**Background**

Dispatch halls hold palletised loads of mixed size. Many are too unstable, or too awkward to reach, to be moved to a fixed wrapping station. They need a self-propelled pallet stretch wrapper: a machine that one operator brings to the load, and which then drives round it by itself and wraps it in film.

**Goals**

- Wrap standing loads from 600 x 600 mm upward and up to 1.9 m high, with the film starting within 100 mm of the floor.
- Stretch the film by 200 % before it reaches the load, with a pull on the load of 40 to 100 N.
- Travel at 80 m/min or more on straight runs. Cover the full wrapping height in 25 s or less.
- Wrap for one hour between charges, and charge from a 230 V socket.
- Be movable by hand without power.
- Work near people. It must stop before a rigid part reaches whatever its front touches, and must not crush a foot while wrapping low.

**Constraints**

- 300 machines a year.
- At most 2.0 x 1.3 m on the floor with the steering straight, 2.6 m headroom at work, and 400 kg.
- 24 V supply, 1 kW installed drive power.
- Film rolls: 500 mm wide, 76 mm core, up to 250 mm diameter, 20 kg.
- Fork trucks lift it on forks of 100 x 40 mm set about 300 mm apart.
- Indoor use on level floors, with protection to IP54.

# The design

## What the load and the film ask for

The film must reach from 100 mm to 1.9 m, so the 500 mm roll has to climb at least 1.3 m. I take 1.6 m, so that taller loads can be wrapped too. The lifted mass is a 20 kg roll plus about 45 kg of carriage and trolley: 65 kg x 9.81 = 638 N.

Driving at 400 kg takes 400 x 9.81 x 0.03 = 118 N of rolling drag. With 100 N of film pull that makes 218 N.

The worst moment on the mast comes with the carriage at the top under full braking in reverse (2.1 m/s²). Overhang and braking of the carriage and of a 60 kg mast add up to about 610 N m at the deck.

## Three choices that set the layout

| Question | Option | Sized at the brief's limits, with 1.6 m of lift | Verdict |
|---|---|---|---|
| Following the load | Distance sensor and steering motor | At 1.33 m/s, 0.1 s of delay is 133 mm of travel; the other drives leave 50 W | Out |
| | Spring and feeler wheel | No power; steers by contact | Chosen |
| Lifting | Screw Tr 24 x 5 | 1.6 m in 25 s needs 770 rpm; over 1,835 mm between hinged ends it whirls at about 660 | Out |
| | Chain and worm gear | 28 rpm at the sprocket gives just over 88 mm/s; the worm holds the load | Chosen |
| Stretching | Brake on the roll | The load feels the whole stretching force, about 150 N | Out |
| | Two motors | 500 + 200 + 2 x 250 = 1,200 W | Out |
| | One motor, fixed ratio | 950 W in all | Chosen |

The driven axle sits near the mast, with the batteries and steering ahead of it.

## Keeping the steered wheels down

With a full roll at the top, the centre of mass lies an estimated 147 mm ahead of the axle and 682 mm up. The front wheels then carry 378 x 9.81 x 147/730 = 750 N, and lift at 9.81 x 147/682 = 2.1 m/s². The drive's peak gives 2 x 40/0.125 = 640 N, or 1.7 m/s².

A 25 mm counterweight of 22 kg ahead of the batteries secures this as long as no film pulls. Without the counterweight the wheels would lift at about 1.7 m/s², while the lighter machine would reach 1.8.

With 100 N of film pull at the top, 1.94 m up, the wheels already lift at (545 - 194)/(378 x 0.682) = 1.36 m/s², and the drive's peak still gives (640 - 100)/378 = 1.43. The traction controller's peak must therefore be set lower before release, and pulling away tested with the carriage up.

## Traction

A 500 W motor gives 1.6 N m x 25 x 0.85 / 2 = 17 N m a wheel. On 250 mm wheels that is 272 N against the 218 N needed. 3,000/25 = 120 rpm gives 94 m/min. A lever releases the spring brake by hand.

## Steering without a motor

Two 150 mm wheels stand on a kingpin in two 6205 bearings. The feeler wheel rolls 743 mm from the kingpin. Three spring holes set its force between about 45 and 80 N. A rubber sleeve catches the swing over the last 8 degrees toward the load. An inductive sensor reads a 3 degree ramp on the steering crank. From its signal the electronics count corners and slow the machine as the angle grows, to 0.5 m/s at 40 degrees.

## Mast and trolley

Two folded 3 mm halves form a box of 156 x 206 mm with a 50 mm slot at the rear. In fore-and-aft bending, 610 N m gives about 6 MPa. The slot makes the section soft in torsion, so twist under film pull has to be measured.

The load hangs up to 278 mm behind the chain on wheels 145 mm apart: 638 x 278/145 = 1.2 kN, or 610 N a wheel. Each acetal wheel runs on a 6001 bearing. Shims leave 0.5 mm of play a side.

The 200 W worm gearmotor gives 0.68 N m x 100 x 0.42/0.0305 = 936 N against 638 N. Switches open 16 mm before the hard stops.

## Film path that threads itself

Three 60 mm rubber rollers turn together. Belt pulleys of 72 and 24 teeth give the last roller three times the surface speed of the first. The middle roller and one idler ride on the door and lay the film in a W as it shuts. Gears of 17 and 49 teeth drive that roller; their pointed teeth find their gaps.

If 150 N stretches the film and the load's pull is left out, the motor shaft needs 150 x 0.03 x (1 - 1/3) = 3.0 N m before friction; 4.4 N m is rated. A sprung dancer sets the motor's speed. About 30 N moves it off its stop and 120 N swings it right out.

## Pieces and processes at 300 a year

| Family | Material | Process | What it asks of the shape |
|---|---|---|---|
| Chassis | S235, mostly 4 to 6 mm; front plate and counterweight 25 | Laser, fold, weld, powder | Flat plates, open weld access |
| Mast halves | S235, 3 mm | Laser, two folds | Halves stay open for welding |
| Kingpin, axles | S355 | Turning, zinc | Plain steps, masked seats |
| Carriage end plates | Aluminium 6061, 10 mm | Laser, bored seats | Light, with bearings in the plate |
| Door, top cover | S235, 2 and 1.5 mm | Laser, fold | Simple flanges |
| Stretch rollers | 6061 tube, S355 journals, NBR | Turning, vulcanising | Bare ends for the mould |
| Gears | 16MnCr5 | Hobbing, case-hardening | Bore ground after hardening |
| Guide wheels, cones, bumper guides | Acetal | Turned; guides sawn | Dry sliding faces |
| Shell, lid | ABS | Vacuum forming | Draft, trimmed openings |
| Bumper band | Polycarbonate, 6 mm | Hot bending | One flat strip |
| Tiller head, magnet lever | PA12 | Powder printing | No tool |

Bought parts include the transaxle, gearmotors, road and feeler wheels, bearings, chain, belt, switches, batteries and traction controller.

## Cables that move

Seven 4 mm cables climb to the trolley in a cable chain inside the mast. Those for the carriage leave by the slot, held by a clip on the trolley. The tiller cable is gripped at the shell, the post and the stem, with slack for steering and folding.

## Stopping near people

The bumper hoop, the door switch and the stop button open two channels, each with its own contactor. The brake closes when either drops. A plate hanging under carriage and roll bars the way down when a foot lifts it.

## Assembly and service

1. Weld and coat the frames.
2. Fit the transaxle, bumper and steering.
3. Build the mast lying down, then hoist it on to its ledge and bolt it.
4. Build the carriage on a bench, hook it on two pins and bolt it.
5. Fit the electrics, batteries, shell, tiller and feeler.

A screw in the mast cap tensions the chain. The lid opens over the batteries once its lock is turned and the tiller is folded.

## Check against the brief

| Target | Verdict |
|---|---|
| Loads from 600 x 600 mm | To be tested |
| 1.9 m high, start within 100 mm | Height met: the roll covers 72 to 2,187 mm between the switches. Start to be tested: 28 mm are left for the film's narrowing as it stretches |
| 200 % stretch | Met by the 72:24 ratio; slip to be tested |
| Pull of 40 to 100 N | To be tested; dancer works from about 30 to 120 N |
| 80 m/min | Met where nobody passes: 94. Missed where people pass: 0.5 x 60 = 30. That stays open until the scanner asked for below allows full speed there |
| Full height in 25 s | Met: 1,615/88 = 18 s |
| One hour a charge | To be tested; 60 Ah usable / 43 A = 1.4 h |
| 230 V charging | Met: built-in charger for 85 to 265 V |
| Moved without power | To be measured: the hand release frees the brake, but the push is 118 N of rolling drag plus that of the motor, turned through 25:1 |
| Stops before a rigid part | Missed at full speed: 1.57²/(2 x 2.1) = 0.59 m, with 125 mm left to the feeler arm. At 0.5 m/s it needs 0.06 m plus reaction. Missed beside the hoop too: the feeler and its arm reach 0.5 m past its side, with no bumper ahead of them |
| No crushed foot | To be tested: the plate gives way by 8 mm, which the lift at full speed uses up in 8/88 = 0.09 s. If it runs on further than 8 mm before it stands, the plate needs more travel |
| 2.0 x 1.3 m | Met: about 1.79 x 1.17 m with a full roll |
| 2.6 m headroom | Met: 2.32 m |
| 400 kg | To be weighed: specified at 330, estimated at 364 with a part-used roll, but without the scanner, reel and housings asked for below |
| 24 V, 1 kW | Met: 950 W |
| Film roll | Met: about 7 mm clear of the nearest part, a safety switch, at 250 mm diameter |
| Forks | Met for fit: 145 x 45 mm clear, 307 mm apart; balance missed with a full roll, to be tested without it |
| IP54 | Missed: no seal closes the gaps round the lid and the mast, and the circuit boards under the shell are bare. The charger, the electrical plate, the control panel's back and the carriage's circuit board need closed IP54 housings with cable glands. The motors, brake, lamp, sensors and buttons outside them are bought to IP54 or better. The housings' room beside the brake's release lever has to be worked out, and their heat tested |

Trade-offs, and what three of them still need:

- Where people pass, the travel speed is set to 0.5 m/s at most. Of the 125 mm to the feeler arm, 125 - 60 = 65 mm are then left for the reaction, or 0.13 s, which has to be measured. A safety laser scanner must also watch 0.59 m plus the reaction's travel ahead of hoop, feeler and arm, and open both stop channels; how it leaves out the load, and at creep speed the operator at the tiller, has to be worked out.
- Full braking in reverse would just lift the steered wheels, so reverse runs at creep speed only.
- Nothing catches the carriage if the chain breaks. A fall-arrest reel between the mast's head and the trolley must do so; its room, the jolt on the mast and the drop before it locks, with a foot under a low carriage, have to be worked out.
- The film roll comes off before the machine is lifted. With a full roll, the centre of mass lies about 6 mm behind a rear fork that stands mid-pocket; without it, about 27 mm inside the fork's edge. Both pockets must move back until a full roll balances too; to clear the rear wheels and the transaxle, they and the batteries may have to sit higher.

The model that follows doesn't have these changes yet. The scanner, the reel and the moved pockets hold up its release, because people could be hurt without them. So do the housings, because without them it misses IP54.

design.py (build123d, millimetres) builds the pieces and their assembly, and ends with product, the parts list, where each made piece names the folder of its shop programs. Its other words: bodies: what moves as one, the first standing still; joins: how the copies of a body hold; joints: a tree, each at 0 in the pose drawn; stops: copies that meet at the end of a range; couples: gears, screws, belts and cables; followers: pushed along until they touch; rolls: how it runs on the floor; springs: their two ends; cables: drawn only; order: each copy with the way it comes from, and how far; show: about six seconds of the product at work; along: threaded on before the wire is fixed; carries: the load of its use; yearly: how many are made in a year; spec: the ratings, loads, sizes and flows of such a product; drives: what moves each axis; tools: tool points with their payload. Part 1 of 6:

FILE: design.py
"""Self-propelled pallet stretch wrapper with a powered pre-stretch carriage.

The origin lies on the floor under the middle of the rear axle; +x points to the rear, +y to the pallet.
"""
import functools
import math

from build123d import *


# ---------------------------------------------------------------- standard sizes
PITCH = {3: 0.5, 4: 0.7, 5: 0.8, 6: 1, 8: 1.25, 10: 1.5, 12: 1.75}
CLEAR = {3: 3.4, 4: 4.5, 5: 5.5, 6: 6.6, 8: 9, 10: 11, 12: 13.5}
HEADS = {"ISO4762": {3: (5.5, 3), 4: (7, 4), 5: (8.5, 5), 6: (10, 6), 8: (13, 8), 10: (16, 10)},
         "ISO7380": {4: (7.6, 2.2), 5: (9.5, 2.75), 6: (10.5, 3.3), 8: (14, 4.4), 10: (17.5, 5.5)},
         "ISO4017": {8: (13, 5.3), 10: (16, 6.4), 12: (18, 7.5)},
         "ISO7045": {3: (5.6, 2.4)},
         "ISO10642": {10: (22.4, 6.2)}}
LOCK_NUTS = {4: (7, 3.2, 5), 5: (8, 4.7, 6.2), 6: (10, 5.2, 7), 10: (16, 8.4, 11.4)}  # ISO 10511: flats, hexagon, height
BEARINGS = {"6205": (25, 33.6, 52, 15), "6902": (15, 19.2, 28, 7), "6001": (12, 17.1, 28, 8), "6900": (10, 13.8, 22, 6)}
CIRCLIPS = {10: (9.6, 1), 12: (11.5, 1), 20: (19, 1.2)}  # DIN 471: groove, thickness
KEYS = {12: (4, 4, 2.5), 15: (5, 5, 3), 20: (6, 6, 3.5), 25: (8, 7, 4)}  # DIN 6885: width, height, depth in the shaft
SWITCH_HOLES, SWITCH_T, SWITCH_L, SWITCH_LEVER, SWITCH_ROLLER, SWITCH_SWING = [(-10, -36), (10, -36)], 16, 46, 32, 16, 60  # limit switch with a roller lever
PLUNGER_L, PLUNGER_NOSE, PLUNGER_REACH, PLUNGER_STROKE = 45, 15, 24, 8.5  # safety switch with an M12 fixing head
SEAT_PRESS, SLIP = 0.01, 0.04  # a pressed bearing ring is so tight, and a ground pin so much under its bore
PANEL_HOLE = 22.3  # IEC 60947-5-1 buttons and lamps
GLAND_HOLE, GLAND_THREAD, GLAND_H = 12.2, 8, 22  # cable gland M12 x 1.5
WASHER_M6 = (6.4, 12, 1.6)  # ISO 7089: bore, outside, thickness

# ---------------------------------------------------------------- chassis
HALF_WIDTH, PLATE, FLOOR_Z = 325, 6, 25
INSIDE = HALF_WIDTH - PLATE
POCKET_X, POCKET_W, POCKET_H, POCKET_WALL, POCKET_Z = (-585, -278), 150, 50, 2.5, 212  # 145 x 45 clear, for 100 x 40 forks
DECK_Z = POCKET_Z + POCKET_H
DECK_TOP = DECK_Z + PLATE
SIDE_FRONT, SIDE_TOP, SIDE_TAIL = -571, 300, -5
FLOOR_DRAINS = [(-300, -250), (-300, 250)]
SIDE_SCREWS = [(-531, 38), (-492, 38)]  # they hold the transport brackets, and then close their holes
FRONT_X, FRONT_T = -500, 25  # so thick for its weight on the steered wheels
BULKHEAD_X = POCKET_X[1] + POCKET_W
CHEEK_Y = 240
REAR_X, REAR_Y, REAR_T = 153, 297, 4
SEAT_TOP, SEAT_PLAY, GUSSET_Y, MAST_LEDGE_HALF = 490, 0.5, 52, 60
MAST_BOLT_Y, MAST_BOLT_Z = 78, (310, 450)
MAST_BOLTS = [(y, z) for y in (-MAST_BOLT_Y, MAST_BOLT_Y) for z in MAST_BOLT_Z]
WEIGHT_T, WEIGHT_HALF, WEIGHT_TOP = 25, 260, 430  # keeps the steered wheels down when the carriage is up
WHEEL_D, WHEEL_W, WHEEL_RIM, WHEEL_FACE, WHEEL_HUB = 250, 60, 212, 328, 45
AXLE_Z, AXLE_D = WHEEL_D / 2, 25
AXLE_PAD_Y, AXLE_PAD_Z, AXLE_PAD_T, AXLE_BOLT_X = 200, 153, 12, 42
TRACTION_MOTOR = (-70, 40)  # from the axle, in x and z
RELEASE_L, RELEASE_T, RELEASE_LEAN, RELEASE_THROW, RELEASE_SLOT = 200, 4, 25, 20, (-36, 47, -158, -146)  # the brake's hand release, under the lid

# ---------------------------------------------------------------- steering, tiller and feeler, about the kingpin
KINGPIN_X, STEER_LOCK = -730, 70
FRONT_WHEEL_Y = 23
NOSE_T, NOSE_R, HEAD_TUBE_D, HEAD_TUBE_BORE, HEAD_TUBE_L = 15, 48, 70, 46, 100
NOSE_Z = POCKET_Z - NOSE_T
HEAD_SEATS = (17, 15)  # depths of the lower and the upper bearing seat
KINGPIN_FOOT, KINGPIN_D, KINGPIN_TOP = 40, 25, 335
CRANK_Z, CRANK_T, CRANK_RADII = 153, 10, (50, 70, 90)
PEG_R, PEG_D, SLEEVE_D, SLEEVE_BORE, SLEEVE_L = 86, 20, 70, 19.4, 25
SLEEVE_Z = NOSE_Z + (NOSE_T - SLEEVE_L) / 2
SLEEVE_SQUEEZE = 8  # the last degrees of the lock toward the load, over which the sleeve brakes the sprung steering
CORNER_R, CORNER_AT, CORNER_GAP, CORNER_L = 62, -STEER_LOCK / 2, 1, 60
RAMP_X, RAMP_HALF, RAMP_SLOPE = (38, 74), 46, 3  # the sensor's gap closes from 5.3, straight ahead, to 1.5 at full lock toward the load
SPRING_Z, SPRING_POST, STEER_SPRING_D, STEER_SPRING_WIRE = 180, (-290, 90), 32, 4
SPRING_POST_D, SPRING_HATCH = 28, (-390, -276, 45, 135)
EYE_REACH, EYE_T = 24, 4  # from its screw to the spring's hook
HUB_Z, HUB_L, STEER_PLATE_T = NOSE_Z + HEAD_TUBE_L, 39, 8
STEER_TOP = HUB_Z + HUB_L + STEER_PLATE_T
POST_W, POST_TOP = 60, 505
TILLER_Z, TILLER_LEAN, TILLER_FOLD, TILLER_STOP = 545, 35, 90, 55
STEM_W, STEM_D, STEM_WALL, STEM_TOP = 50, 30, 2, 420
LOOP_AT, LOOP_TUBE, LOOP_HALF, LOOP_REACH, LOOP_LEG, LOOP_TAPER = 371, 16, 40, 212, 70, 7
TILLER_HEAD_W, BUTTON_AT, BUTTON_SLOPE, BUTTON_Y = 86, (12, 443), 55, 20
TILLER_HEAD_SCREWS, TILLER_WIRE_AT = [(-12, 405), (12, 405)], 110
CLIP_SCREW_AT = (6.5, 485)  # holds the tiller's cable to the post
ARM_W, ARM_START, ARM_BEND_R, ARM_BOLT_X = 40, -40, 120, (-65, -125)
FEELER_AT, FEELER_D, FEELER_RIM, FEELER_W, FEELER_Z, FEELER_PIN_D = (-300, 680), 300, 220, 70, 75, 20
FEELER_BLOCK_Z, FEELER_BLOCK_L, FEELER_DROP = STEER_TOP - 15, 70, 40

# ---------------------------------------------------------------- bumper
BUMPER_TIP, BUMPER_R, BUMPER_T, BUMPER_Z, BUMPER_H, BUMPER_END = -1212, 313, 6, 35, 107, -535
STRIP_X, STRIP_T = (-595, -540), 1.5
CARRIER_X, CARRIER_T, CARRIER_H, BUMPER_TRAVEL = -520, 5, 94, 8
GUIDE_Y, GUIDE_Z, GUIDE_L, GUIDE_W, GUIDE_H, GUIDE_GROOVE, GUIDE_FLOAT = 200, 85, 90, 30, 50, (12.4, 19), 1
GUIDE_SCREWS = [(-17, 15), (17, 15)]
BUMPER_SPRING_D, BUMPER_SPRING_WIRE = 21, 1.4
BUMPER_SWITCH_Y, BUMPER_WIRE_AT = 145, (-145, 150)
BUMPER_SCREWS = [(-558, 65), (-558, 108)]

# ---------------------------------------------------------------- mast and lift
MAST_X0, MAST_X1, MAST_W, MAST_T, MAST_TOP = 85, 241, 206, 3, 2000
MAST_FRONT_R, MAST_REAR_R = 8, 16
MAST_IN = MAST_W / 2 - MAST_T
SLOT_W, SLOT_Z0, SLOT_Z1 = 50, 60, 1978
HEAD_X, HEAD_Z0, HEAD_Z1, HEAD_TIES = 35, 1511, 1553, (1600, 1930)
HEAD_SCREW_Y, FLASHER_AT, CAP_T, EYE_AT = 89, (-50, 1800), 10, (112, 0)
RAIL_X, RAIL_W, RAIL_H, RAIL_T, RAIL_TOP = 193, 60, 30, 4, 1873
CHAIN_LINKS, CHAIN_W = 304, 17  # ISO 606 08B-1, over its pins
SPROCKET_X, SPROCKET_Z = 142, 1925
TAKE_UP, JACK_AT = (-2, 14), (165, 56)  # a screw in the cap draws the gearmotor up its slots, and tensions the chain
GEARBOX_Y, GEARBOX_PCD, WORM_OFFSET = 16, 75, 40  # size 40 worm gearbox
IDLER_BLOCK_Y, IDLER_BLOCK_W, IDLER_BLOCK_H = 30, 25, 56
LIFT_DOWN, LIFT_UP = 720, 927
WEB_T, TROLLEY_AXLES, GUIDE_WHEEL_D, GUIDE_WHEEL_Y = 12, (775, 920), 51, 76
GUIDE_SHIM, GUIDE_PLAY = 2, 0.5  # each pack is made up, from 1 to 3, to the welded mast's gauge, so that this play is left a side
WEB_Z0, WEB_Z1 = SLOT_Z0 + LIFT_DOWN, SLOT_Z1 - LIFT_UP
ANCHOR_PITCHES, CLAMP_W, CLAMP_H, CLAMP_T, CLAMP_SCREW_Y, PLUG_D = 82, 50, 40, 25, 16, 12
RACK_T, RACK_HALF, RACK_BACK = 6, 21, 184
LUG_BOLT_X, LUG_BOLT_Z, LUG_PIN_Z, LUG_T, HOOK_DROP = 263, (800, 875, 950, 1030), (845, 995), 10, 8
LIMIT_Y, LIMIT_SCREW_Z, SPARE_SCREW_Z = 60, (1834, 196), (1246, 196)
LIMIT_X, LIMIT_TAB, LIMIT_PRESS = 196, 90, 24  # a switch opens after 8, which leaves 16 to the trolley's stop
WEB_WAY = (218, 895)
BUNDLE_D, BUNDLE_SCREW_AT = 11, (252, 866)  # a clip on the web holds the carriage's cables off the slot's edge
BRIDGE_SCREWS = [(-38, 43), (38, 43)]
GROMMET_D, HARNESS_HOLES = 18, [(-79, z) for z in (510, 535, 560, 585)]  # in the mast's front, under the shell
CONDUIT_X, CONDUIT_W, CONDUIT_WALL, CONDUIT_L, CONDUIT_Z = 107, 30, 1.5, 370, (630, 1090)
TRACK_Y, TRACK_R, TRACK_W, TRACK_T, TRACK_END_H, TRACK_END_Z, TRACK_ARM_T = -43.5, 38.5, 37, 15, 30, (1015, 835), 4  # the cable chain

# ---------------------------------------------------------------- carriage
BASE_Z, END_T, ROLLER_ROOM = 755, 10, 530
BASE_TOP = BASE_Z + END_T
TOP_Z = BASE_TOP + ROLLER_ROOM
TOP_FACE = TOP_Z + END_T
COVER_X, COVER_Y, COVER_TOP, COVER_T = (283, 560), (-40, 362), 1387, 1.5
COVER_POSTS = [(305, 95), (305, 280), (485, -18), (478, 342)]
DOOR_END, DOOR_LIP, DOOR_TOP, DOOR_T, DOOR_HINGE = 285, 512, 1340, 2, (541, 268)
HINGE_RADII, HINGE_ANGLE, HINGE_T, HINGE_ROOM, SHELF_INSET = (38, 56), 163, 6, 29, 1
DOOR_PLAY = WASHER_M6[2]  # the upper hinge lug stands on washers, which leave the door this end play
SHELF_X, FINGER_W, FINGER_GAP = 528, (26, 42), 4
DOOR_SENSOR_AT, DOOR_MAGNET_AT = (508, -1), (510, 21)
LEDGE_W, LEDGE_SCREW_Y = 20, (45, 110, 235)
LATCH_Y, LATCH_W, LATCH_L, LATCH_GAP, LATCH_THROW, KEEPER_X = -6, 35, 92, 11, 10, 546
LATCH_STUDS = [(-20, -24), (-20, 24)]  # flush under the paint
COLUMN_AT, COLUMN_L, COLUMN_W, COLUMN_WALL = (351, 14), 130, 100, 3
COLUMN_SCREWS = [(COLUMN_AT[0] + x, COLUMN_AT[1] + y) for x in (-45, 45) for y in (-31, 31)]
COLUMN_DOWELS, COLUMN_WAY, COLUMN_SIDE_WAY = [(404, 14), (299, -7)], (-17, 880), (385, 860)
SAFETY_T, SAFETY_TRAVEL, SAFETY_STUD_L = 5, 8, 40
SAFETY_STUDS, SAFETY_SWITCH_AT = [(518, -22), (510, 232), (366, 330), (300, -52)], [(410, 105), (378, -48)]
CARRIAGE_POST, CARRIAGE_POST_D = (400, 268), 22
GUARD_T, GUARD_X, GUARD_FLANGE, GUARD_GAP, GUARD_END_GAP, GUARD_SCREW_X, GUARD_SCREW_Z = 2, 357, 28, 4, 2, 341, (865, 1195)
MODULE, TEETH, GEAR_W, BACKLASH, SPACER_L = 2, (49, 17), 16, 0.09, 9  # door and fast gear
TIP_RELIEF, TIP_LAND = 0.6, 0.2  # pointed teeth find their gaps as the door shuts
FIRST_ROLLER, THIRD_ROLLER = (497, 78), (468, 252)
DOOR_MESH = 234  # from the third roller to the second
ROLLER_D, ROLLER_TUBE, ROLLER_WALL, ROLLER_L, ROLLER_BARE, ROLLER_FLOAT = 60, 50, 3, 518, 2, 1
SPIGOT_D, SPIGOT_L, SPIGOT_PRESS = 45, 15, 0.08
DOOR_IDLER, FRAME_IDLER, IDLER_D, IDLER_L = (437, 48), (400, 333), 30, 510
DANCER_AT, DANCER_ARM, DANCER_ANGLE, DANCER_SWING, DANCER_T = (440, 325), 70, 9, 25, 4
MAGNET_R, MAGNET_GAP, LEVER_R, LEVER_W, LEVER_HUB, DANCER_SPRING_X = 24, 15, 42, 14, 30, 325
DANCER_SPRING_D, DANCER_SPRING_WIRE, DANCER_EYE, DANCER_EYE_T = 12, 2, 14, 2
PULLEY_TEETH, BELT_PITCH, BELT_W = (24, 72, 24), 5, 15  # motor, slow and fast roller: 72 : 24 stretches the film by 200 %; HTD 780-5M-15
MOTOR_LIFT, MOTOR_SLIDE = 15, 45
FILM_MOTOR_D, FILM_MOTOR_PCD = 80, 60
ROLL_AT, ROLL_D, ROLL_L, CORE_D, ROLL_Z, ROLL_PIN_D, ROLL_PIN_L = (450, -174), 148, 500, 76, 776, 20, 400
ROLL_SCREW_HOLE = 10.5  # countersunk, so that the safety plate can rise right up under the roll
FILM_BOARD_AT, PHOTOCELL_AT, PHOTOCELL_WINDOW = (332, 170), (325, 342), 18

# ---------------------------------------------------------------- electrics, all
BATTERY, BAY_X = (172, 330, 220), -385  # as far forward as they go, against the carriage's weight
BATTERY_X = (BAY_X - BATTERY[0] / 2, BAY_X + BATTERY[0] / 2)
BATTERY_PLAY, BATTERY_PAD = 4, 5  # cases vary by 2 each way, and swell
TIE_ROD_X = (BAY_X - BATTERY[0] - 2 * BATTERY_PLAY, BAY_X + BATTERY[0] + 2 * BATTERY_PLAY)
CHARGER_AT, CHARGER_SIZE = (-370, 250), (200, 100, 60)
BOARD_PLATE_X, BOARD_PLATE_HALF, BOARD_PLATE_TOP, BOARD_PLATE_T = -118, 245, 470, 4
BOARD_PLATE_FEET = [(-85, -232), (-85, 232)]
CONTROLLER_AT, LIFT_BOARD_AT, FUSE_AT, DISCONNECT_AT, TERMINALS_AT = (130, 385), (-160, 420), (-15, 450), (-15, 320), (-155, 325)
CONTACTOR_AT, SAFETY_RELAY_AT, REVERSE_RELAY_AT = [(-55, 390), (5, 390)], (135, 454), (182, 305)
MOTOR_BOARD, MAIN_BOARD, BOARD_T, BOARD_EDGE, BOARD_POST = (120, 80), (140, 90), 1.6, 5, 10
MOTOR_BOARD_PLUGS = {"supply": (-52, 18.4), "motor": (-17, -24), "limits": (20, -30), "encoder": (35, -30), "line": (54, -12), "photocell": (54, 5), "dancer": (54, 20)}
MAIN_BOARD_PLUGS = {"harness": (0, -36), "stop": (14, 38), "switch": (-36, 38), "display": (63, 0), "keypad": (-63, 0)}
DECK_WAYS, BULKHEAD_WAY = [(-60, 60), (-60, -140)], (-180, 70)
KEEPER_AT, KEEPER_W = (-236, -273), 22

# ---------------------------------------------------------------- shell and lid
SHELL_WALL, SHELL_EDGE_R = 3.6, 32
SHELL_HEM_Z, SHELL_NOSE_Z, SHELL_SILL_Z = 130, 220, 261
# z, front, rear, half width, radius of the front and of the rear corners
SHELL_ROWS = [(100, -663, 217, 343, 50, 70), (280, -647, 205, 332, 50, 70), (450, -623, 191, 319, 55, 75),
              (600, -566, 165, 292, 75, 85), (720, -484, 132, 258, 90, 90), (820, -390, 96, 222, 100, 90)]
SHELL_CROWN_FRONT, SHELL_CROWN_REAR = 5, 17  # how far the end walls have turned where the corners begin
ROOF_RIDGE, ROOF_FALL = (70, 772), 40
SHELL_ROOF = [(-380, 474), (-105, 744, 260), (*ROOF_RIDGE, 200), (ROOF_RIDGE[0] + 310, ROOF_RIDGE[1] - 310 * math.tan(math.radians(ROOF_FALL)))]
ARCH_R = 138
HEM_NOTCH_Y, HEM_NOTCH_W, HEM_NOTCH_H = 181, 18, 24  # wide enough for the router
SHELL_SCREW_X, SHELL_SCREW_Z = (-530, -365, -195, -30), 283
INLET_AT, INLET_LEAN, INLET_D, INLET_HOLE = (-200, 319, 450), 7.1, 25, 25.4  # the mains inlet, on the side toward the pallet

LID_ORIGIN, LID_SLOPE = (-275, -321, 432), 30  # middle of the lid's nose, on the plane of its rim
LID_WALL, LID_DRAFT, LID_EDGE_R, LID_GAP, LID_SEAT = 3.3, 3, 15, 2.5, 0.1
LID_LENGTH, LID_TOP = 552, 197
LID_RIM = [(-296, 0, 105), (-76, 0, 18), (0, 70, 80), (76, 0, 18), (300, 0, 115), (300, LID_LENGTH, 30),
           (-92, LID_LENGTH, 30), (-118, 290, 300), (-296, 150, 60)]
LID_SKIRT = [(103, -40), (160, 92, 40), (300, 138, 300), (420, 120, 120), (510, 20, 40), (520, -40)]
LID_CROWN = [(-30, -25), (65, 102, 300), (245, LID_TOP, 300), (620, LID_TOP)]
SCOOP_AT, SCOOP_TILT, SCOOP_D, SCOOP_R, SCOOP_EDGE_R = (0, 70, 68), 40, 156, 14, 16
PANEL_AT, PANEL_W, PANEL_H, PANEL_T = (103, 414), 312, 200, 2
PANEL_RIM, PANEL_STUD, GASKET_FREE, GASKET_T, KEYPAD_T = 18, 9, 2, 1.4, 0.8
STOP_AT, SELECTOR_AT, DISPLAY_AT, DISPLAY_WINDOW = (17, -60), (-35, -64), (5, 35), (77, 26)
DISPLAY_HOLES, DISPLAY_POST, MAIN_BOARD_POST, KEYPAD_WAY, KEYPAD_SLOT = (93, 55), 10, 25, (-100, 35), (8, 24)
LID_HINGE_X, LID_HINGE_L, LID_HINGE_OFF, LID_LEAF_W, LID_LEAF_T, LID_OPEN = (-10, 215), 60, 6, 42, 4, 100
LID_HINGE_HOLES, HINGE_STRIP_T, HINGE_STRIP_Y = [(-18, 33), (18, 33)], 3, (24, 60)
LOCK_UP, LOCK_L = -6, 35
GLAND_X, GLAND_Y, GLAND_Z, GLAND_LEAN = -636.5, 14, 380, 8.5  # in the shell's front, for the corner sensor's and the tiller's cable


# ---------------------------------------------------------------- drawing aids
def sin(degrees):
    return math.sin(math.radians(degrees))


def cos(degrees):
    return math.cos(math.radians(degrees))


def tan(degrees):
    return math.tan(math.radians(degrees))


def polar(radius, degrees, about=(0, 0)):
    return (about[0] + radius * cos(degrees), about[1] + radius * sin(degrees))


def heading(start, end):
    return math.degrees(math.atan2(end[1] - start[1], end[0] - start[0]))


def path_edges(corners, closed):
    """Lines through corners (x, y) or (x, y, radius), with an arc at each corner that has a radius."""
    points, stations = [Vector(*c[:2]) for c in corners], []
    for k, corner in enumerate(corners):
        here = points[k]
        if len(corner) < 3 or not corner[2]:
            stations.append([here])
            continue
        back, ahead = (points[k - 1] - here).normalized(), (points[(k + 1) % len(points)] - here).normalized()
        half = back.get_angle(ahead) / 2
        leg, rise = corner[2] / tan(half), corner[2] / sin(half) - corner[2]
        stations.append([here + back * leg, here + (back + ahead).normalized() * rise, here + ahead * leg])
    edges = []
    for station, following in zip(stations, stations[1:] + (stations[:1] if closed else [])):
        if len(station) == 3:
            edges.append(Edge.make_three_point_arc(*station))
        if (following[0] - station[-1]).length > 1e-5:
            edges.append(Edge.make_line(station[-1], following[0]))
    return edges


def outline(*corners):
    """A face in XY from its corners, (x, y) or (x, y, radius)."""
    face = Face(Wire(path_edges(corners, True)))
    return face if face.normal_at().Z > 0 else -face


def oblong(x0, x1, y0, y1, radius=0):
    return outline((x0, y0, radius), (x1, y0, radius), (x1, y1, radius), (x0, y1, radius))


def both_sides(*half):
    """The corners of an outline that is symmetric about the x axis, from those on its +y side."""
    return [*half, *[(c[0], -c[1], *c[2:]) for c in reversed(half) if c[1]]]


def beside(corners, distance):
    """The same open path, moved to its left; a corner's radius follows."""
    moved = []
    for k, corner in enumerate(corners):
        here = Vector(*corner[:2])
        ways = [(Vector(*b[:2]) - Vector(*a[:2])).normalized() for a, b in zip(corners, corners[1:])]
        before, after = ways[max(k - 1, 0)], ways[min(k, len(ways) - 1)]
        normal = (before + after).normalized().rotate(Axis.Z, 90)
        point = here + normal * distance / normal.dot(before.rotate(Axis.Z, 90))
        radius = [corner[2] - math.copysign(1, before.cross(after).Z) * distance] if len(corner) > 2 else []
        moved.append((point.X, point.Y, *radius))
    return moved


def folded(thickness, *corners):
    """Section of a folded sheet: one skin runs through the corners (x, y, radius), and the metal lies to its left."""
    return outline(*corners, *reversed(beside(corners, thickness)))


def section_xz(face, y=0):
    """Stands a sketch up with its y along z; it then extrudes toward -y."""
    return Plane.XZ.offset(-y) * face


def section_yz(face, x=0):
    """Stands a sketch up with its x along y and its y along z; it then extrudes toward +x."""
    return Plane.YZ.offset(x) * face


def drill(plane, spots, diameter, depth=None):
    """Holes square to a plane: all the way through, or depth to each side of it."""
    with Locations(plane), Locations(*[tuple(s) for s in spots]):
        Cylinder(diameter / 2, 2 * (depth or 2500), mode=Mode.SUBTRACT)


def placed(point, way=(0, 0, 1), x_dir=None):
    """A place whose z axis points along way."""
    return Location(Plane(origin=point, z_dir=way, x_dir=x_dir))


def grid(about, length, width):
    return [(about[0] + x * length / 2, about[1] + y * width / 2) for x in (-1, 1) for y in (-1, 1)]


def shifted(points, about):
    return [(p[0] - about[0], p[1] - about[1], *p[2:]) for p in points]


def block(x0, x1, y0, y1, z0, z1, mode=Mode.ADD):
    with Locations((x0, y0, z0)):
        Box(x1 - x0, y1 - y0, z1 - z0, align=Align.MIN, mode=mode)


def stepped(start, *steps, lead=0.5):
    """Half section of a round piece along z, from its steps (diameter, where it ends), with a chamfer at both ends.
    A negative lead opens the ends out, for a bore."""
    points, z = [], start
    for diameter, end in steps:
        points += [(diameter / 2, z), (diameter / 2, end)]
        z = end
    if lead:
        (first, _), (last, _), size = points[0], points[-1], abs(lead)
        points = [(first - lead, start), (first, start + size), *points[1:-1], (last, z - size), (last - lead, z)]
    return section_xz(outline((0, start), *points, (0, z)))


def turn(section, mode=Mode.ADD, place=Location()):
    plane = Plane(place)
    revolve(place * section, Axis(plane.origin, plane.z_dir), mode=mode)


def tapped(place, size, depth):
    """A blind tapped hole that goes down from a place, with its drilled run-out and the drill's point."""
    core, floor = (size - PITCH[size]) / 2, -depth - 3 * PITCH[size]
    hole = outline((0, 0), (size / 2, 0), (size / 2, -depth), (core, -depth), (core, floor), (0, floor - core * tan(31)))
    turn(section_xz(hole), Mode.SUBTRACT, place)


def clip_groove(shaft, z):
    """The groove of a DIN 471 circlip whose lower face lies at z."""
    root, thickness = CIRCLIPS[shaft]
    turn(section_xz(oblong(root / 2, shaft, z - 0.05, z + thickness + 0.05)), Mode.SUBTRACT)


def keyseat(shaft, z, length):
    """The seat of a DIN 6885 A key on a shaft's +x side, centred on z."""
    width, _, depth = KEYS[shaft]
    with Locations(placed((shaft / 2 - depth, 0, z), (1, 0, 0), (0, 0, 1))):
        add(Solid.extrude(oblong(-length / 2, length / 2, -width / 2, width / 2, width / 2), (0, 0, shaft)), mode=Mode.SUBTRACT)


def keyway_top(shaft):
    return shaft / 2 + KEYS[shaft][1] - KEYS[shaft][2] + 0.3


def keyway(shaft, z0, z1):
    """The DIN 6885 keyway on the +x side of a hub's bore."""
    block(0, keyway_top(shaft), -KEYS[shaft][0] / 2, KEYS[shaft][0] / 2, z0, z1, Mode.SUBTRACT)


def box_tube(width, height, wall):
    """Section of a cold-formed hollow bar."""
    inner = oblong(wall - width / 2, width / 2 - wall, wall - height / 2, height / 2 - wall, wall / 2)
    return Face(oblong(-width / 2, width / 2, -height / 2, height / 2, 1.5 * wall).outer_wire(), [inner.outer_wire()])


def disc(diameter, at=(0, 0)):
    return Face(Wire.make_circle(diameter / 2, Plane(origin=(*at, 0))))


def ring(outside, inside):
    return Face(Wire.make_circle(outside / 2), [Wire.make_circle(inside / 2)])


def plate(face, thickness, *holes):
    """A flat piece on z = 0 with through holes, each group (diameter, spots)."""
    with BuildPart() as piece:
        extrude(face, thickness)
        for diameter, spots in holes:
            drill(Plane.XY, spots, diameter)
    return piece.part


def turned(section, bore=None):
    with BuildPart() as piece:
        turn(section)
        if bore:
            turn(bore, Mode.SUBTRACT)
    return piece.part


# ---------------------------------------------------------------- standard parts
def sunk_head(size):
    """Half section of an ISO 10642 head, and of its countersink, below z = 0."""
    across, high = HEADS["ISO10642"][size]
    return section_xz(outline((0, 0), (across / 2, 0), (size / 2, -high), (0, -high)))


@functools.cache
def make_screw(standard, size, length):
    across, high = HEADS[standard][size]
    with BuildPart() as screw:
        turn(section_xz(outline((0, -length), (0.4 * size, -length), (size / 2, 0.1 * size - length), (size / 2, 0), (0, 0))))
        if standard == "ISO4017":
            extrude(hexagon(across), high)
        elif standard == "ISO10642":
            turn(sunk_head(size))
            extrude(hexagon(0.6 * size), -0.7 * high, mode=Mode.SUBTRACT)
        else:
            crown = 0.1 * size if standard == "ISO4762" else 0.8 * high
            turn(section_xz(outline((0, 0), (across / 2, 0), (across / 2, high, crown), (0, high))))
            extrude(Pos(0, 0, 0.45 * high) * hexagon(0.6 * size), high, mode=Mode.SUBTRACT)
    return screw.part


def make_tapping_screw():
    return turned(section_xz(outline((0, -13), (0.4, -13), (2.1, -9.6), (2.1, 0), (4, 0), (4, 3, 2), (0, 3))))


def hexagon(flats):
    return outline(*[polar(flats / 2 / cos(30), 60 * k) for k in range(6)])


@functools.cache
def make_lock_nut(size):
    flats, body, high = LOCK_NUTS[size]
    with BuildPart() as nut:
        extrude(hexagon(flats), body)
        extrude(disc(0.9 * flats), high)
        drill(Plane.XY, [(0, 0)], size)
    return nut.part


@functools.cache
def make_sleeve(bore, outside, length):
    """Washers, spacers, bearing rings and coil springs as they are drawn: a plain ring on z = 0."""
    return plate(ring(outside, bore), length)


def seat_of(number):
    """Diameter and depth of a bearing's M7 seat."""
    return BEARINGS[number][2] - SEAT_PRESS, BEARINGS[number][3]


def make_inner_ring(number):
    bore, race, _, width = BEARINGS[number]
    return make_sleeve(bore, race, width)


def make_outer_ring(number):
    _, race, outside, width = BEARINGS[number]
    return make_sleeve(race + 0.1, outside, width)


@functools.cache
def make_circlip(shaft):
    root, thickness = CIRCLIPS[shaft]
    with BuildPart() as clip:
        extrude(ring(root + 0.26 * shaft, root), thickness)
        block(root / 2, root / 2 + 0.2 * shaft, -0.2 * shaft, 0.2 * shaft, 0, thickness)
        block(0, shaft, -0.5, 0.5, 0, thickness, Mode.SUBTRACT)
    return clip.part


@functools.cache
def make_key(shaft, length):
    """DIN 6885 A, as it lies on the +x side of a shaft along z."""
    width, height, depth = KEYS[shaft]
    with BuildPart() as key:
        extrude(placed((shaft / 2 - depth, 0, 0), (1, 0, 0), (0, 0, 1)) * oblong(-length / 2, length / 2, -width / 2, width / 2, width / 2), height)
    return key.part


@functools.cache
def make_flanged_bush(bore, length, play=0.0):
    return turned(stepped(-1, (bore + 8, 0), (bore + 2, length - 1), lead=0), stepped(-1, (bore + play, length - 1), lead=0))


@functools.cache
def make_shoulder_screw(shoulder, length, thread, thread_length):
    """ISO 7379, from the face under its head."""
    head, high = 1.5 * shoulder + (1 if shoulder == 10 else 0), 0.7 * shoulder
    with BuildPart() as screw:
        turn(stepped(-length - thread_length, (thread, -length), (shoulder - 0.03, 0), (head, high)))
        extrude(Pos(0, 0, high / 2) * hexagon(shoulder / 2), high, mode=Mode.SUBTRACT)
    return screw.part


@functools.cache
def make_hexagon_post(flats, size, length, stud):
    """A standoff on z = 0, with a threaded stud below and a tapped hole above."""
    with BuildPart() as post:
        extrude(hexagon(flats), length)
        extrude(disc(size), -stud)
        drill(Plane.XY.offset(length), [(0, 0)], size, min(2.4 * size, length - 2))
    return post.part


@functools.cache
def make_cable_gland(snaps_into=0):
    """Its hexagon bears on z = 0. The snap-in kind has two sprung barbs, which catch behind a wall of that thickness."""
    with BuildPart() as gland:
        turn(section_xz(outline((0, -GLAND_THREAD), (6, -GLAND_THREAD), (6, 5.5), (8.4, 5.5), (8.4, 16), (6, GLAND_H), (0, GLAND_H))))
        extrude(hexagon(15), 3.5)
        if snaps_into:
            extrude(section_xz(outline((5.5, -7), (6.6, -snaps_into - 0.1), (-6.6, -snaps_into - 0.1), (-5.5, -7))), 1.5, both=True)
        drill(Plane.XY, [(0, 0)], 7)
    return gland.part


def make_gland_nut():
    return plate(hexagon(15), 2.8, (12, [(0, 0)]))


def on_switch(place):
    """Where a limit switch's two screws go into the plate under it."""
    return [(place * Pos(x, y, 0)).position for x, y in SWITCH_HOLES]


# ---------------------------------------------------------------- catalogue units: front wheel, switches, sprocket, stop button and P-clip
FRONT_D = 150  # diameter over the tread
FRONT_W = 50  # tread width
FRONT_HUB = 60  # hub length over the bearings' inner rings
FRONT_BORE = 20  # bearings' bore, for the axle
FRONT_SEAT = 47  # bearings' outside diameter
FRONT_WIDE = 14  # width of one bearing
FRONT_BOSS = 57  # hub diameter
FRONT_RIM = 130  # diameter under the tread
FRONT_WALL = 6.0  # thickness of web and rim; the ribs are 0.8 of it
FRONT_RIBS = 6  # ribs a side


def make_front_centre():
    inside = FRONT_RIM / 2 - FRONT_WALL
    with BuildPart() as centre:
        with Locations((0, 0, FRONT_HUB / 2)):
            Cylinder(FRONT_RIM / 2, FRONT_W)
            Cylinder(inside, FRONT_W, mode=Mode.SUBTRACT)
            Cylinder(inside + 0.1, FRONT_WALL)  # web
            if FRONT_RIBS:
                with PolarLocations((inside + FRONT_BOSS / 2) / 2, FRONT_RIBS):
                    Box(inside - FRONT_BOSS / 2 + 2, FRONT_WALL * 0.8, FRONT_W * 0.7)
            Cylinder(FRONT_BOSS / 2, FRONT_HUB - 1)
            Cylinder(FRONT_SEAT / 2 - 2, FRONT_HUB, mode=Mode.SUBTRACT)
        with Locations((0, 0, (0.5 + FRONT_WIDE) / 2), (0, 0, FRONT_HUB - (0.5 + FRONT_WIDE) / 2)):
            Cylinder(FRONT_SEAT / 2, FRONT_WIDE + 0.5, mode=Mode.SUBTRACT)  # bearing seats
    return centre.part


def make_front_tread():
    with BuildPart() as tread:
        with Locations((0, 0, FRONT_HUB / 2)):
            Cylinder(FRONT_D / 2, FRONT_W)
            fillet(tread.edges(), 3)
            Cylinder(FRONT_RIM / 2, FRONT_W, mode=Mode.SUBTRACT)
    return tread.part


def make_front_bearings():
    with BuildPart() as bearings:
        with Locations((0, 0, FRONT_HUB / 2)):
            Cylinder(FRONT_BORE / 2 + 2.5, FRONT_HUB)  # inner rings and the spacer tube between them
        with Locations((0, 0, 0.5 + FRONT_WIDE / 2), (0, 0, FRONT_HUB - 0.5 - FRONT_WIDE / 2)):
            Cylinder(FRONT_SEAT / 2, FRONT_WIDE - 0.6)
            Cylinder(FRONT_SEAT / 2 - 2.5, FRONT_WIDE, mode=Mode.SUBTRACT)
            Cylinder(FRONT_SEAT / 2 - 2.4, FRONT_WIDE - 2)  # shields, set back between the rings
            Cylinder(FRONT_BORE / 2 + 2.5, FRONT_WIDE)
        with Locations((0, 0, FRONT_HUB / 2)):
            Cylinder(FRONT_BORE / 2, FRONT_HUB, mode=Mode.SUBTRACT)
    return bearings.part


def make_switch_body():
    """About its lever's shaft; it lies on z = 0, and its cable leaves toward -y."""
    with BuildPart() as body:
        add(plate(oblong(-15, 15, -SWITCH_L, 10, 3), SWITCH_T, (4.3, SWITCH_HOLES)))
        drill(Plane.XY.offset(SWITCH_T), [(0, 0)], 7.06, 12)
    return body.part


def make_switch_lever():
    with BuildPart() as lever:
        turn(stepped(SWITCH_T - 12, (7, SWITCH_T + 0.1), (14, SWITCH_T + 5), lead=0))
        extrude(Pos(0, 0, SWITCH_T + 1) * oblong(0, SWITCH_LEVER + 4, -4, 4, 3), 4)
        extrude(Pos(0, 0, SWITCH_T + 5) * disc(SWITCH_ROLLER, (SWITCH_LEVER, 0)), 8)
    return lever.part


def make_safety_switch():
    """Its shoulder bears on z = 0, and its threaded head points along z."""
    with BuildPart() as body:
        extrude(oblong(-15, 15, -8, 8, 2), -PLUNGER_L)
        extrude(disc(12), PLUNGER_NOSE)
        drill(Plane.XY.offset(PLUNGER_NOSE), [(0, 0)], 7.06, 16 + PLUNGER_STROKE)
    return body.part


def make_safety_plunger():
    return turned(section_xz(outline((0, PLUNGER_NOSE - 16), (3.5, PLUNGER_NOSE - 16), (3.5, PLUNGER_REACH, 2), (0, PLUNGER_REACH))))


def make_switch_nut():
    return plate(hexagon(17), 4, (12, [(0, 0)]))


SPROCKET_PITCH = 12.7  # chain pitch
SPROCKET_ROLLER = 8.51  # chain roller diameter
SPROCKET_N = 15  # teeth
SPROCKET_T = 7.2  # tooth width
SPROCKET_PCD = 61.08  # pitch diameter
SPROCKET_OD = 66.2  # diameter over the tips
SPROCKET_BORE = 20  # bore
SPROCKET_HUB = 45  # hub diameter
SPROCKET_L = 28  # overall length, teeth and hub
SPROCKET_KEY = 6  # keyway width; 0 for a pilot bore
SPROCKET_KEY_TOP = 12.8  # keyway's floor from the bore's axis
SPROCKET_SCREW = 6  # set screw thread; 0 for a pilot bore


def make_sprocket_sprocket():
    seat, flank = 0.505 * SPROCKET_ROLLER, 0.12 * SPROCKET_ROLLER * (SPROCKET_N + 2)  # radii of a roller's seat and of the tooth's flank
    t = math.radians(70 - 45 / SPROCKET_N)  # half the angle that the seat spans
    side = 0.13 * SPROCKET_PITCH  # the teeth narrow to the tips by this on each face
    root = SPROCKET_OD / 2 - 0.5 * SPROCKET_PITCH
    p = SPROCKET_PCD / 2
    end = (p - seat * math.cos(t), seat * math.sin(t))  # where seat and flank meet
    mid, (fx, fy) = p - seat, (p - (seat + flank) * math.cos(t), (seat + flank) * math.sin(t))  # seat's floor; flank's centre
    far = math.hypot(fx, fy)
    r = min(SPROCKET_OD / 2 + 0.3, far + 0.98 * flank)
    turn = math.atan2(fy, fx) - math.acos((far ** 2 + r ** 2 - flank ** 2) / (2 * far * r))
    tip = (r * math.cos(turn), r * math.sin(turn))  # where the flank leaves the tips' circle
    a = (math.atan2(end[1] - fy, end[0] - fx) + math.atan2(tip[1] - fy, tip[0] - fx)) / 2
    on = (fx + flank * math.cos(a), fy + flank * math.sin(a))
    with BuildPart() as sprocket:
        with BuildSketch(Plane.XZ):
            with BuildLine():  # half the section
                Polyline((0, -SPROCKET_T / 2), (root, -SPROCKET_T / 2), (SPROCKET_OD / 2, side - SPROCKET_T / 2), (SPROCKET_OD / 2, SPROCKET_T / 2 - side), (root, SPROCKET_T / 2), (SPROCKET_HUB / 2, SPROCKET_T / 2), (SPROCKET_HUB / 2, SPROCKET_L - SPROCKET_T / 2), (0, SPROCKET_L - SPROCKET_T / 2), close=True)
            make_face()
        revolve(axis=Axis.Z)
        with BuildSketch(mode=Mode.PRIVATE) as gap:
            with BuildLine():  # between two teeth
                ThreePointArc(end, (mid, 0), (end[0], -end[1]))
                ThreePointArc((end[0], -end[1]), (on[0], -on[1]), (tip[0], -tip[1]))
                Polyline((tip[0], -tip[1]), (r + 1, -tip[1]), (r + 1, tip[1]), tip)
                ThreePointArc(tip, on, end)
            make_face()
        with BuildSketch(Plane.XY.offset(-SPROCKET_T / 2)):
            with PolarLocations(0, SPROCKET_N):
                add(gap.sketch)
        extrude(amount=SPROCKET_T, mode=Mode.SUBTRACT)
        Cylinder(SPROCKET_BORE / 2, 3 * SPROCKET_L, mode=Mode.SUBTRACT)
        if SPROCKET_KEY:
            with Locations((SPROCKET_KEY_TOP / 2, 0, 0)):
                Box(SPROCKET_KEY_TOP, SPROCKET_KEY, 3 * SPROCKET_L, mode=Mode.SUBTRACT)
            with Locations(Location((SPROCKET_HUB / 4, 0, SPROCKET_L / 2), (0, 90, 0)), Location((0, SPROCKET_HUB / 4, SPROCKET_L / 2), (90, 0, 0))):
                Cylinder(SPROCKET_SCREW / 2, SPROCKET_HUB / 2 + 1, mode=Mode.SUBTRACT)  # set screws, one on the key
    return sprocket.part


STOP_D = 22  # threaded body in the hole
STOP_COLLAR = 29.5  # collar diameter
STOP_COLLAR_H = 11  # collar height
STOP_HEAD = 40  # mushroom head diameter
STOP_HEAD_H = 19  # head height
STOP_RISE = 39  # head's top above the panel, without a key
STOP_TRAVEL = 5  # travel to the latch
STOP_KEY_D = 0  # lock barrel in the head, 0 for twist release
STOP_PANEL = 2  # panel thickness that it is drawn for
STOP_MAX_PANEL = 5  # thickest panel
STOP_NUT = 29  # fixing ring diameter
STOP_NUT_H = 6  # fixing ring height
STOP_DEEP = 47  # depth behind the panel's front, without solder tabs
STOP_BLOCK_W = 10  # width of one contact block
STOP_BLOCK_L = 38  # length of the contact blocks
STOP_BLOCKS = 2  # contact blocks side by side
STOP_SCREW = 5.5  # head of a terminal screw, turned from behind (0: solder tabs)
STOP_TERM_W = 0  # solder tab's width (0: screw terminals)
STOP_TERM_T = 0  # solder tab's thickness
STOP_TERM_L = 0  # solder tab's length


def make_stop_body():
    with BuildPart() as body:
        Cylinder(STOP_COLLAR / 2, STOP_COLLAR_H, align=(Align.CENTER, Align.CENTER, Align.MIN))
        fillet(body.edges().group_by(Axis.Z)[-1], 1.2)
        Cylinder(STOP_D / 2, STOP_MAX_PANEL + STOP_NUT_H + 2, rotation=(180, 0, 0), align=(Align.CENTER, Align.CENTER, Align.MIN))
        with Locations((0, 0, STOP_COLLAR_H)):
            Cylinder(0.41 * STOP_D + 0.15, 2 * STOP_TRAVEL + 2, mode=Mode.SUBTRACT)  # the head's stem slides here
    return body.part


def make_stop_head():
    with BuildPart() as head:
        with Locations((0, 0, STOP_RISE - STOP_HEAD_H / 2)):
            Cylinder(STOP_HEAD / 2, STOP_HEAD_H)
        fillet(head.edges().group_by(Axis.Z)[-1], 0.5 * STOP_HEAD_H)
        fillet(head.edges().group_by(Axis.Z)[0], 1.5)
        with Locations((0, 0, STOP_COLLAR_H - 0.8)):
            Cylinder(0.41 * STOP_D, STOP_RISE - STOP_COLLAR_H - 2, align=(Align.CENTER, Align.CENTER, Align.MIN))
        if STOP_KEY_D:
            with Locations((0, 0, STOP_RISE - 1)):
                Cylinder(STOP_KEY_D / 2, 5, align=(Align.CENTER, Align.CENTER, Align.MIN))
            with Locations((0, 0, STOP_RISE + 4)):
                Box(2, 0.55 * STOP_KEY_D, 6, mode=Mode.SUBTRACT)  # keyway
        else:
            with BuildSketch(Plane.XY.offset(STOP_RISE)):  # arrows that show the way to turn
                for a in (0, 120, 240):
                    SlotArc(CenterArc((0, 0), 0.19 * STOP_HEAD, a, 60), 0.035 * STOP_HEAD)
                    with Locations(Location((0.19 * STOP_HEAD * math.cos(math.radians(a)), 0.19 * STOP_HEAD * math.sin(math.radians(a)), 0), (0, 0, a + 30))):
                        RegularPolygon(0.07 * STOP_HEAD, 3)
            extrude(amount=-0.7, mode=Mode.SUBTRACT)
    return head.part


def make_stop_nut():
    with BuildPart() as nut:
        with Locations((0, 0, -STOP_PANEL - STOP_NUT_H / 2)):
            Cylinder(STOP_NUT / 2, STOP_NUT_H)
            with PolarLocations(STOP_NUT / 2, 12):
                Cylinder(0.05 * STOP_NUT, STOP_NUT_H, mode=Mode.SUBTRACT)
            Cylinder(STOP_D / 2, STOP_NUT_H, mode=Mode.SUBTRACT)
    return nut.part


def make_stop_contacts():
    top = -STOP_MAX_PANEL - STOP_NUT_H - 2
    with BuildPart() as contacts:
        with Locations((0, 0, top - 3)):
            Box(STOP_COLLAR, STOP_COLLAR, 6)  # coupling on the body's end
        fillet(contacts.edges().filter_by(Axis.Z), 2)
        with Locations((0, 0, (top - 6 - STOP_DEEP) / 2)):
            with GridLocations(STOP_BLOCK_W, 0, STOP_BLOCKS, 1):
                Box(STOP_BLOCK_W - 0.3, STOP_BLOCK_L, STOP_DEEP + top - 6)
        if STOP_SCREW:
            with GridLocations(STOP_BLOCK_W, STOP_BLOCK_L, STOP_BLOCKS, 2):
                with Locations((0, 0, 8 - STOP_DEEP)):
                    Box(4.5, 12, 4.5, mode=Mode.SUBTRACT)  # the wire goes in at the block's end
            with GridLocations(STOP_BLOCK_W, STOP_BLOCK_L - 10, STOP_BLOCKS, 2):
                with Locations((0, 0, -STOP_DEEP)):
                    Cylinder(STOP_SCREW / 2 + 0.5, 6, mode=Mode.SUBTRACT)
                with Locations((0, 0, 2.2 - STOP_DEEP)):
                    Cylinder(STOP_SCREW / 2, 2.4)  # terminal screw, sunk
                with Locations((0, 0, 1 - STOP_DEEP)):
                    Box(STOP_SCREW, 1, 1.6, mode=Mode.SUBTRACT)
        else:
            with Locations((0, 0, -STOP_DEEP - STOP_TERM_L / 2)):
                with GridLocations(STOP_BLOCK_W, STOP_BLOCK_L - 1.6 * STOP_TERM_W, STOP_BLOCKS, 2):
                    Box(STOP_TERM_W, STOP_TERM_T, STOP_TERM_L)
    return contacts.part


CLIP_D = 6  # diameter of the cable, pipe or hose that it holds
CLIP_W = 12  # width of the steel band
CLIP_T = 0.8  # thickness of the band
CLIP_LINER = 1.5  # thickness of the rubber under the band
CLIP_BEND = 1.5  # inner radius of the upper leg's bend
CLIP_HOLE = 5.3  # screw hole

CLIP_HX = 8.5  # from the bundle's side to the screw
CLIP_END = 14.5  # from the bundle's side to the legs' end
CLIP_RUN = 4.0  # straight rubber on the lower leg
CLIP_ARC = 275  # how far the rubber goes round the loop
CLIP_WIDE = 14.4  # width over the rubber


def make_clip_band(diameter):
    r, b = diameter / 2 + CLIP_LINER + CLIP_T / 2, CLIP_BEND + CLIP_T / 2  # to the middle of the band: the loop, the upper leg's bend
    zl, zu, end = r + CLIP_T / 2, 1.5 * CLIP_T + 0.2, diameter / 2 + CLIP_END
    fall = math.asin((zl - zu - b) / (r + b))
    xb = (r + b) * math.cos(fall)
    deg = math.degrees(fall)
    with BuildPart() as band:
        with BuildLine(Plane.XZ) as path:
            Line((end, CLIP_T / 2), (0, CLIP_T / 2))
            CenterArc((0, zl), r, -90, -270 - deg)
            CenterArc((xb, zu + b), b, 180 - deg, 90 + deg)
            Line((xb, zu), (end, zu))
        with BuildSketch(Plane(origin=(end, 0, CLIP_T / 2), x_dir=(0, 1, 0), z_dir=(-1, 0, 0))):
            Rectangle(CLIP_W, CLIP_T)
        sweep(path=path.line)
        with Locations((diameter / 2 + CLIP_HX, 0)):
            Cylinder(CLIP_HOLE / 2, 10, mode=Mode.SUBTRACT)
        fillet(band.edges().filter_by(Axis.Z).group_by(Axis.X)[-1], 0.4 * CLIP_W)  # the legs' rounded ends
    return band.part


def make_clip_liner(diameter):
    r = diameter / 2 + CLIP_LINER  # the band's inside
    zl = r + CLIP_T
    with BuildPart() as liner:
        with BuildSketch(Plane.YZ) as channel:  # a channel that grips the band's edges
            with Locations((0, (CLIP_T + CLIP_LINER - 0.8) / 2)):
                Rectangle(CLIP_WIDE, CLIP_T + CLIP_LINER + 0.8)
            with Locations((0, CLIP_T / 2)):
                Rectangle(CLIP_W + 0.1, CLIP_T + 0.1, mode=Mode.SUBTRACT)
            with Locations((0, -0.5)):
                Rectangle(CLIP_W - 4, 1.2, mode=Mode.SUBTRACT)
        extrude(amount=CLIP_RUN)
        revolve(channel.sketch, axis=Axis((0, 0, zl), (0, 1, 0)), revolution_arc=CLIP_ARC)
        split(bisect_by=Plane.XY)  # the screw presses the lips flat on the face below
    return liner.part


# ---------------------------------------------------------------- chassis
CHARGER_SCREWS = [(CHARGER_AT[0] + way * (CHARGER_SIZE[0] / 2 + 9), CHARGER_AT[1]) for way in (-1, 1)]
KEEPER_SCREWS = [(KEEPER_AT[0], KEEPER_AT[1] + y) for y in (20, 38)]


def make_side_plate():
    lip = POCKET_X[0] - PLATE
    with BuildPart() as side:
        extrude(outline((SIDE_FRONT, FLOOR_Z, 24), (BULKHEAD_X, FLOOR_Z, 3), (BULKHEAD_X, POCKET_Z - 12), (BULKHEAD_X + PLATE, POCKET_Z - PLATE),
                        (BULKHEAD_X + PLATE, DECK_Z, 3), (SIDE_TAIL, DECK_Z), (SIDE_TAIL, SIDE_TOP, 8), (lip, SIDE_TOP, 8), (lip, POCKET_Z - PLATE),
                        (SIDE_FRONT, POCKET_Z - 24)), PLATE)
        for x in POCKET_X:
            extrude(oblong(x + POCKET_WALL, x + POCKET_W - POCKET_WALL, POCKET_Z + POCKET_WALL, DECK_Z - POCKET_WALL, 3), PLATE, mode=Mode.SUBTRACT)
        drill(Plane.XY, [(x, SHELL_SCREW_Z) for x in SHELL_SCREW_X], 6)
        drill(Plane.XY, SIDE_SCREWS, 5)
    return side.part


def make_fork_pocket():
    return plate(box_tube(POCKET_W, POCKET_H, POCKET_WALL), 2 * INSIDE)


def make_floor():
    return plate(oblong(FRONT_X - 8, BULKHEAD_X - PLATE, -INSIDE, INSIDE), PLATE, (9, FLOOR_DRAINS))


def make_front_plate():
    with BuildPart() as front:
        extrude(oblong(-INSIDE, INSIDE, FLOOR_Z + PLATE, POCKET_Z), FRONT_T)
        drill(Plane.XY, [BUMPER_WIRE_AT], 12)  # the bumper switches' cable passes
        extrude(oblong(30, 118, SPRING_Z - 24, POCKET_Z + 12, 12), FRONT_T, mode=Mode.SUBTRACT)  # the steering spring passes
        drill(Plane.XY, [(-GUIDE_Y, GUIDE_Z), (GUIDE_Y, GUIDE_Z)], 10)
    return front.part


def make_bulkhead():
    return plate(oblong(-INSIDE, INSIDE, FLOOR_Z, POCKET_Z), PLATE, (30, [BULKHEAD_WAY]))


def make_cheek():
    slot = 28
    return plate(outline((BULKHEAD_X, FLOOR_Z), (-slot, FLOOR_Z, 5), (-slot, AXLE_PAD_Z, 20), (slot, AXLE_PAD_Z, 20), (slot, FLOOR_Z, 5),
                         (REAR_X - REAR_T, FLOOR_Z), (REAR_X - REAR_T, DECK_Z), (BULKHEAD_X, DECK_Z)), PLATE)


def make_axle_seat():
    return plate(oblong(-60, 60, -24, CHEEK_Y - PLATE - AXLE_PAD_Y), AXLE_PAD_T, (10, [(-AXLE_BOLT_X, 0), (AXLE_BOLT_X, 0)]))


def make_rear_plate():
    with BuildPart() as rear:
        extrude(folded(REAR_T, (REAR_X, MAST_W / 2 + SEAT_PLAY), (REAR_X, REAR_Y, 2 * REAR_T), (REAR_X - 24, REAR_Y)), (DECK_Z - FLOOR_Z) / 2, both=True)
    return rear.part


def make_mast_seat():
    front, half = MAST_X0 - PLATE, MAST_W / 2 + SEAT_PLAY + PLATE
    with BuildPart() as seat:
        extrude(Pos(0, 0, FLOOR_Z) * folded(PLATE, (REAR_X - REAR_T, half), (front, half, 13.5), (front, -half, 13.5), (REAR_X - REAR_T, -half)), SEAT_TOP - FLOOR_Z)
        drill(Plane.YZ, MAST_BOLTS, CLEAR[12])
        drill(Plane.YZ, IDLER_BLOCK_SCREWS, 18)  # room for the heads
    return seat.part


def make_mast_ledge():
    """The mast stands on it while its bolts go in."""
    return plate(oblong(MAST_X0, MAST_X0 + 14, -MAST_LEDGE_HALF, MAST_LEDGE_HALF), PLATE)


def make_counterweight():
    half = WEIGHT_HALF
    return plate(outline((-half, POCKET_Z, 5), (half, POCKET_Z, 5), (half, WEIGHT_TOP, 30), (-half, WEIGHT_TOP, 30)), WEIGHT_T, (44, [(0, GLAND_Z)]))


def make_mast_gusset():
    high, long = SEAT_TOP - DECK_TOP - 10, 80
    return plate(outline((0, 0), (0, high), (-12, high), (-long, 12), (-long, 0)), PLATE)


def make_deck():
    seat_x, seat_y, tail = MAST_X0 - PLATE, MAST_W / 2 + SEAT_PLAY + PLATE, REAR_X - REAR_T
    corners = both_sides((POCKET_X[0], INSIDE), (SIDE_TAIL, INSIDE), (SIDE_TAIL + 60, CHEEK_Y, 20), (tail, CHEEK_Y), (tail, seat_y), (seat_x, seat_y))
    with BuildPart() as deck:
        add(plate(outline(*corners), PLATE, (6, [(x, 0) for x in TIE_ROD_X] + BOARD_PLATE_FEET), (5, CHARGER_SCREWS + KEEPER_SCREWS), (40, DECK_WAYS)))
        extrude(oblong(*SPRING_HATCH, 15), PLATE, mode=Mode.SUBTRACT)  # a hand reaches the steering spring
        extrude(oblong(*RELEASE_SLOT, 6), PLATE, mode=Mode.SUBTRACT)
    return deck.part


def make_nose():
    """Its two shoulders stop the steering. The one that the spring throws it against meets the sleeve early."""
    root, half, off = FRONT_X - KINGPIN_X, 120, SLEEVE_D / 2

    def flank(lock, way):
        radii = (math.sqrt(NOSE_R ** 2 - off ** 2), (half - off * cos(lock)) / sin(lock))
        inner, outer = (polar(off, way * (90 - lock), polar(radius, way * (180 - lock))) for radius in radii)
        return [inner, (*outer, 4), (root, way * half)]

    with BuildPart() as nose:
        extrude(outline(*flank(STEER_LOCK - SLEEVE_SQUEEZE, 1), *reversed(flank(STEER_LOCK, -1))), NOSE_T)
        extrude(disc(2 * NOSE_R), NOSE_T)
        drill(Plane.XY, [(0, 0)], HEAD_TUBE_D + 0.4)
        drill(Plane.XY, [polar(CORNER_R, CORNER_AT)], 12.5)
    return nose.part


def make_corner_sensor():
    return turned(stepped(0, (12, CORNER_L)))
